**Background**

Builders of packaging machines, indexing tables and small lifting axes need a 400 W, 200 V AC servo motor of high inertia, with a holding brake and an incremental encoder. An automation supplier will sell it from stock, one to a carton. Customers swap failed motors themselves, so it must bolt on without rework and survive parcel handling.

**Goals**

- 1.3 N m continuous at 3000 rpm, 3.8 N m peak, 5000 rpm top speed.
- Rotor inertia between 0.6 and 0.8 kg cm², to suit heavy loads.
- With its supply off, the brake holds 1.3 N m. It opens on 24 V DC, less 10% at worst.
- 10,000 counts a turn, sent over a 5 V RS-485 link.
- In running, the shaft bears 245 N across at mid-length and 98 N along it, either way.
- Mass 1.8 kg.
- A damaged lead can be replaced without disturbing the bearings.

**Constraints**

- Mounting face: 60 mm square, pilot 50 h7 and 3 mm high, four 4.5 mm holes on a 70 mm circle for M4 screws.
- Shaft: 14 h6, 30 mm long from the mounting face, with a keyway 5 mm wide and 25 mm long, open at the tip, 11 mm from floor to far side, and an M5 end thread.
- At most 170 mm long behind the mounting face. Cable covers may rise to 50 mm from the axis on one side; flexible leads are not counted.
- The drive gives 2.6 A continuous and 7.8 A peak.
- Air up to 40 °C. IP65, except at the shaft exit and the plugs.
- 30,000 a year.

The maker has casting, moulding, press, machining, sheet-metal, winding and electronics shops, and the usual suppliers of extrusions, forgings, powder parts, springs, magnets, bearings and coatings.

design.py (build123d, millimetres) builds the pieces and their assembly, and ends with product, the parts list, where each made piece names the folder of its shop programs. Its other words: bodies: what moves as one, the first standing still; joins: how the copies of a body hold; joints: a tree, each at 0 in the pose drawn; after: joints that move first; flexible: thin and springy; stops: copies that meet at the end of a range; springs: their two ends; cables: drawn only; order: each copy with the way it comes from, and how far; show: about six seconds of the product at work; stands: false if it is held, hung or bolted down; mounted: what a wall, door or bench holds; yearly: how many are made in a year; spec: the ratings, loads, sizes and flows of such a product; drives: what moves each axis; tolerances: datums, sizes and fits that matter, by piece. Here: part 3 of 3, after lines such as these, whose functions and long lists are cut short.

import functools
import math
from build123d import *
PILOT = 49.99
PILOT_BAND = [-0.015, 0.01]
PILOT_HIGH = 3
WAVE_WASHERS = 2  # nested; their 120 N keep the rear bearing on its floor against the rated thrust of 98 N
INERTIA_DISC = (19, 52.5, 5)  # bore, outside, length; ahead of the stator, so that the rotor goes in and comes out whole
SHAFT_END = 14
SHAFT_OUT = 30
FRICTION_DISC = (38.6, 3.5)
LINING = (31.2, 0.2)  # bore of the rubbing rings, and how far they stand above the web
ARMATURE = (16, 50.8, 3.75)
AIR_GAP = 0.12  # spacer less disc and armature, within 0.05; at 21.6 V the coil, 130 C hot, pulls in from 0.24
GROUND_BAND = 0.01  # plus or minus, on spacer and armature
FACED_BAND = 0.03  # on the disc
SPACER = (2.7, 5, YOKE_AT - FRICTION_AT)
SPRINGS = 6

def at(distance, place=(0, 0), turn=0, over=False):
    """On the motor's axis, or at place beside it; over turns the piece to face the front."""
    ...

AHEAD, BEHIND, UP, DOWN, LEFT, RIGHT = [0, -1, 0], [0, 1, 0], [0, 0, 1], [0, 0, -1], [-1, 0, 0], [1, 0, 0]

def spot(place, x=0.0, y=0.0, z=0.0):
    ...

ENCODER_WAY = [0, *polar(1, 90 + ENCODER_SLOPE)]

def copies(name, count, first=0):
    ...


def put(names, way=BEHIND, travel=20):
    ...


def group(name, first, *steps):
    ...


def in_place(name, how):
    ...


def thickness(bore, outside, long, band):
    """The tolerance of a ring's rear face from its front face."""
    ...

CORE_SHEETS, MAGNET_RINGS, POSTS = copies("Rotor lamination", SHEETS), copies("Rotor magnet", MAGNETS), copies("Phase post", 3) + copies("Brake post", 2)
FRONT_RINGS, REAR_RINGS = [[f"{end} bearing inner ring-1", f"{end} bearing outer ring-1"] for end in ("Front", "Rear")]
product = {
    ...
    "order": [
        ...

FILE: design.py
        # The rings go on unmagnetised, and a fixture holds them flush with the core and centred on it until the adhesive is cured; with disc and hub on, the rotor is magnetised and balanced to G2.5, by drilling the disc's rim and the hub's collar
        group("rotor", "Shaft-1", put("Inertia disc-1", AHEAD, 55), put("@core", travel=115), *[put(name, travel=115) for name in MAGNET_RINGS], in_place("Rotor wrap-1", "wound"),
              put("Key-1", UP, 5), put("Brake hub-1", travel=60), put(FRONT_RINGS, AHEAD, 50)),
        group("front end", "Front flange-1", *[put(washer) for washer in copies("Wave washer", WAVE_WASHERS)], put("O-ring-1")),
        group("terminals", "Wire guide-1", put(POSTS, UP)),
        group("brake coil", "Brake bobbin-1", in_place("Brake coil-1", "wound")),
        # A splined mandrel centres the friction disc while the plate is screwed down; the springs then keep it there
        group("brake", "Brake yoke-1", put("@brake coil", AHEAD, 25), put(copies("Brake spring", SPRINGS), AHEAD), put("Armature-1", AHEAD), put("Friction disc-1", AHEAD),
              put(copies("Brake spacer", 3), AHEAD), put("Brake plate-1", AHEAD), put(copies("Plate screw", 3), AHEAD)),
        group("rear end", "Brake housing-1", put("O-ring-2", AHEAD)),
        group("code wheel", "Encoder hub-1", put("Hub screw-1", UP, 10), put("Code disc-1")),
        group("reader", "Encoder board-1", put("Receiver-1", AHEAD), put("Mask-1", AHEAD), put("Board socket-1")),  # the mask is aligned to the peg holes under a microscope
        group("encoder", "Encoder base-1", put("Encoder lamp-1"), put("@code wheel"), put("@reader")),
        group("power lead", "Power hood-1", put("Cable bush-1", travel=5), put("Crimp ring-1", travel=5)),
        group("encoder lead", "Encoder hood-1", put("Cable bush-2", [-v for v in ENCODER_WAY], 12), put("Crimp ring-2", [-v for v in ENCODER_WAY], 12)),
        group("cover", "Encoder cover-1", put("Encoder hood gasket-1", UP), put("@encoder lead", UP), put(copies("Encoder hood screw", 2), UP)),  # with sealant under their heads
        group("wound frame", "Frame-1", put("@stator", travel=80),  # into the frame at 180 C; a key on the press's mandrel, in a slot opening, clocks it to the window
              put("@terminals", UP), put("Earth washer-1", UP), put("Earth tag-1", UP), put("Earth screw-1", UP),  # these shut the frame's wall
              in_place("Front potting-1", "poured"), in_place("Rear potting-1", "poured")),
        # The motor is built on its rotor; the shaft's tip stands on the anvil when the rear bearing is pressed on, so no force passes the front one
        {"put": ["@rotor"]}, put("@front end", AHEAD, 55), put("@wound frame", travel=145), put(copies("Flange screw", 4), AHEAD),
        put("@brake", travel=55),  # slid on its spline in plain view, with no force; its leads go up through the wire guide and are drawn taut to their posts
        put(REAR_RINGS, travel=25), put("Circlip-1"),
        put("@rear end", travel=60), put(copies("Yoke screw", 3)), put(copies("Housing screw", 4), travel=50),  # the brake is opened for this, and turned to meet its screws
        put("@encoder"), put(copies("Encoder screw", 3), travel=25),  # the hub is lifted to the gap film and tightened, at any angle: the board stores its offset from the magnets
        put("Board plug-1", UP), put("Cover gasket-1", travel=25), put("@cover", travel=25), put(copies("Cover screw", 4), travel=35),
        put("Power hood gasket-1", UP), put("@power lead", UP), put(copies("Power hood screw", 2), UP),
        put("Label-1", RIGHT, 5), put("Hot-surface sign-1", RIGHT, 5), put(["Power plug-1", "Brake plug-1", "Encoder plug-1"], LEFT),  # the plugs come on their leads
    ],
    "show": [
        {"move": {"brake": AIR_GAP}, "seconds": 0.4},
        {"move": {"shaft": 90}, "seconds": 0.8}, {"move": {"shaft": 180}, "seconds": 0.8},
        {"move": {"shaft": 900}, "seconds": 2, "steady": True}, {"move": {"shaft": 0}, "seconds": 2},
        {"move": {"brake": 0}, "seconds": 0.4},
    ],
    "tolerances": {
        "Shaft": {"features": [{"at": [0, -SHAFT_END / 2, -SHAFT_OUT / 2], "size": "h6"}]},
        "Front flange": {"features": [{"at": [0, PILOT / 2, -PILOT_HIGH / 2], "size": PILOT_BAND}]},
        "Inertia disc": {"features": [{"at": [0, INERTIA_DISC[0] / 2, INERTIA_DISC[2] / 2], "size": "H7"}]},
        # These three set the brake's air gap
        "Brake spacer": thickness(*SPACER, GROUND_BAND),
        "Armature": thickness(*ARMATURE, GROUND_BAND),
        "Friction disc": thickness(LINING[0], *FRICTION_DISC, FACED_BAND),
    },
    "stands": False, "mounted": ["Front flange-1"],  # at work it hangs on its machine by the pilot and four M4 screws
    # IP65 except at the plugs and the shaft's gap, which this version leaves without an oil seal
    "spec": {"grams": 1800, "volts": 200, "watts": 400, "mates": [["Front flange-1", "PCD 70"], ["Shaft-1", "M5"]],
             "loads": [{"on": "Shaft-1", "newtons": 245, "way": DOWN, "at": spot(at(-SHAFT_OUT / 2))}, {"on": "Shaft-1", "newtons": 98, "way": BEHIND, "at": spot(at(-SHAFT_OUT))},
                       {"joint": "shaft", "newton_metres": 3.8}]},
}
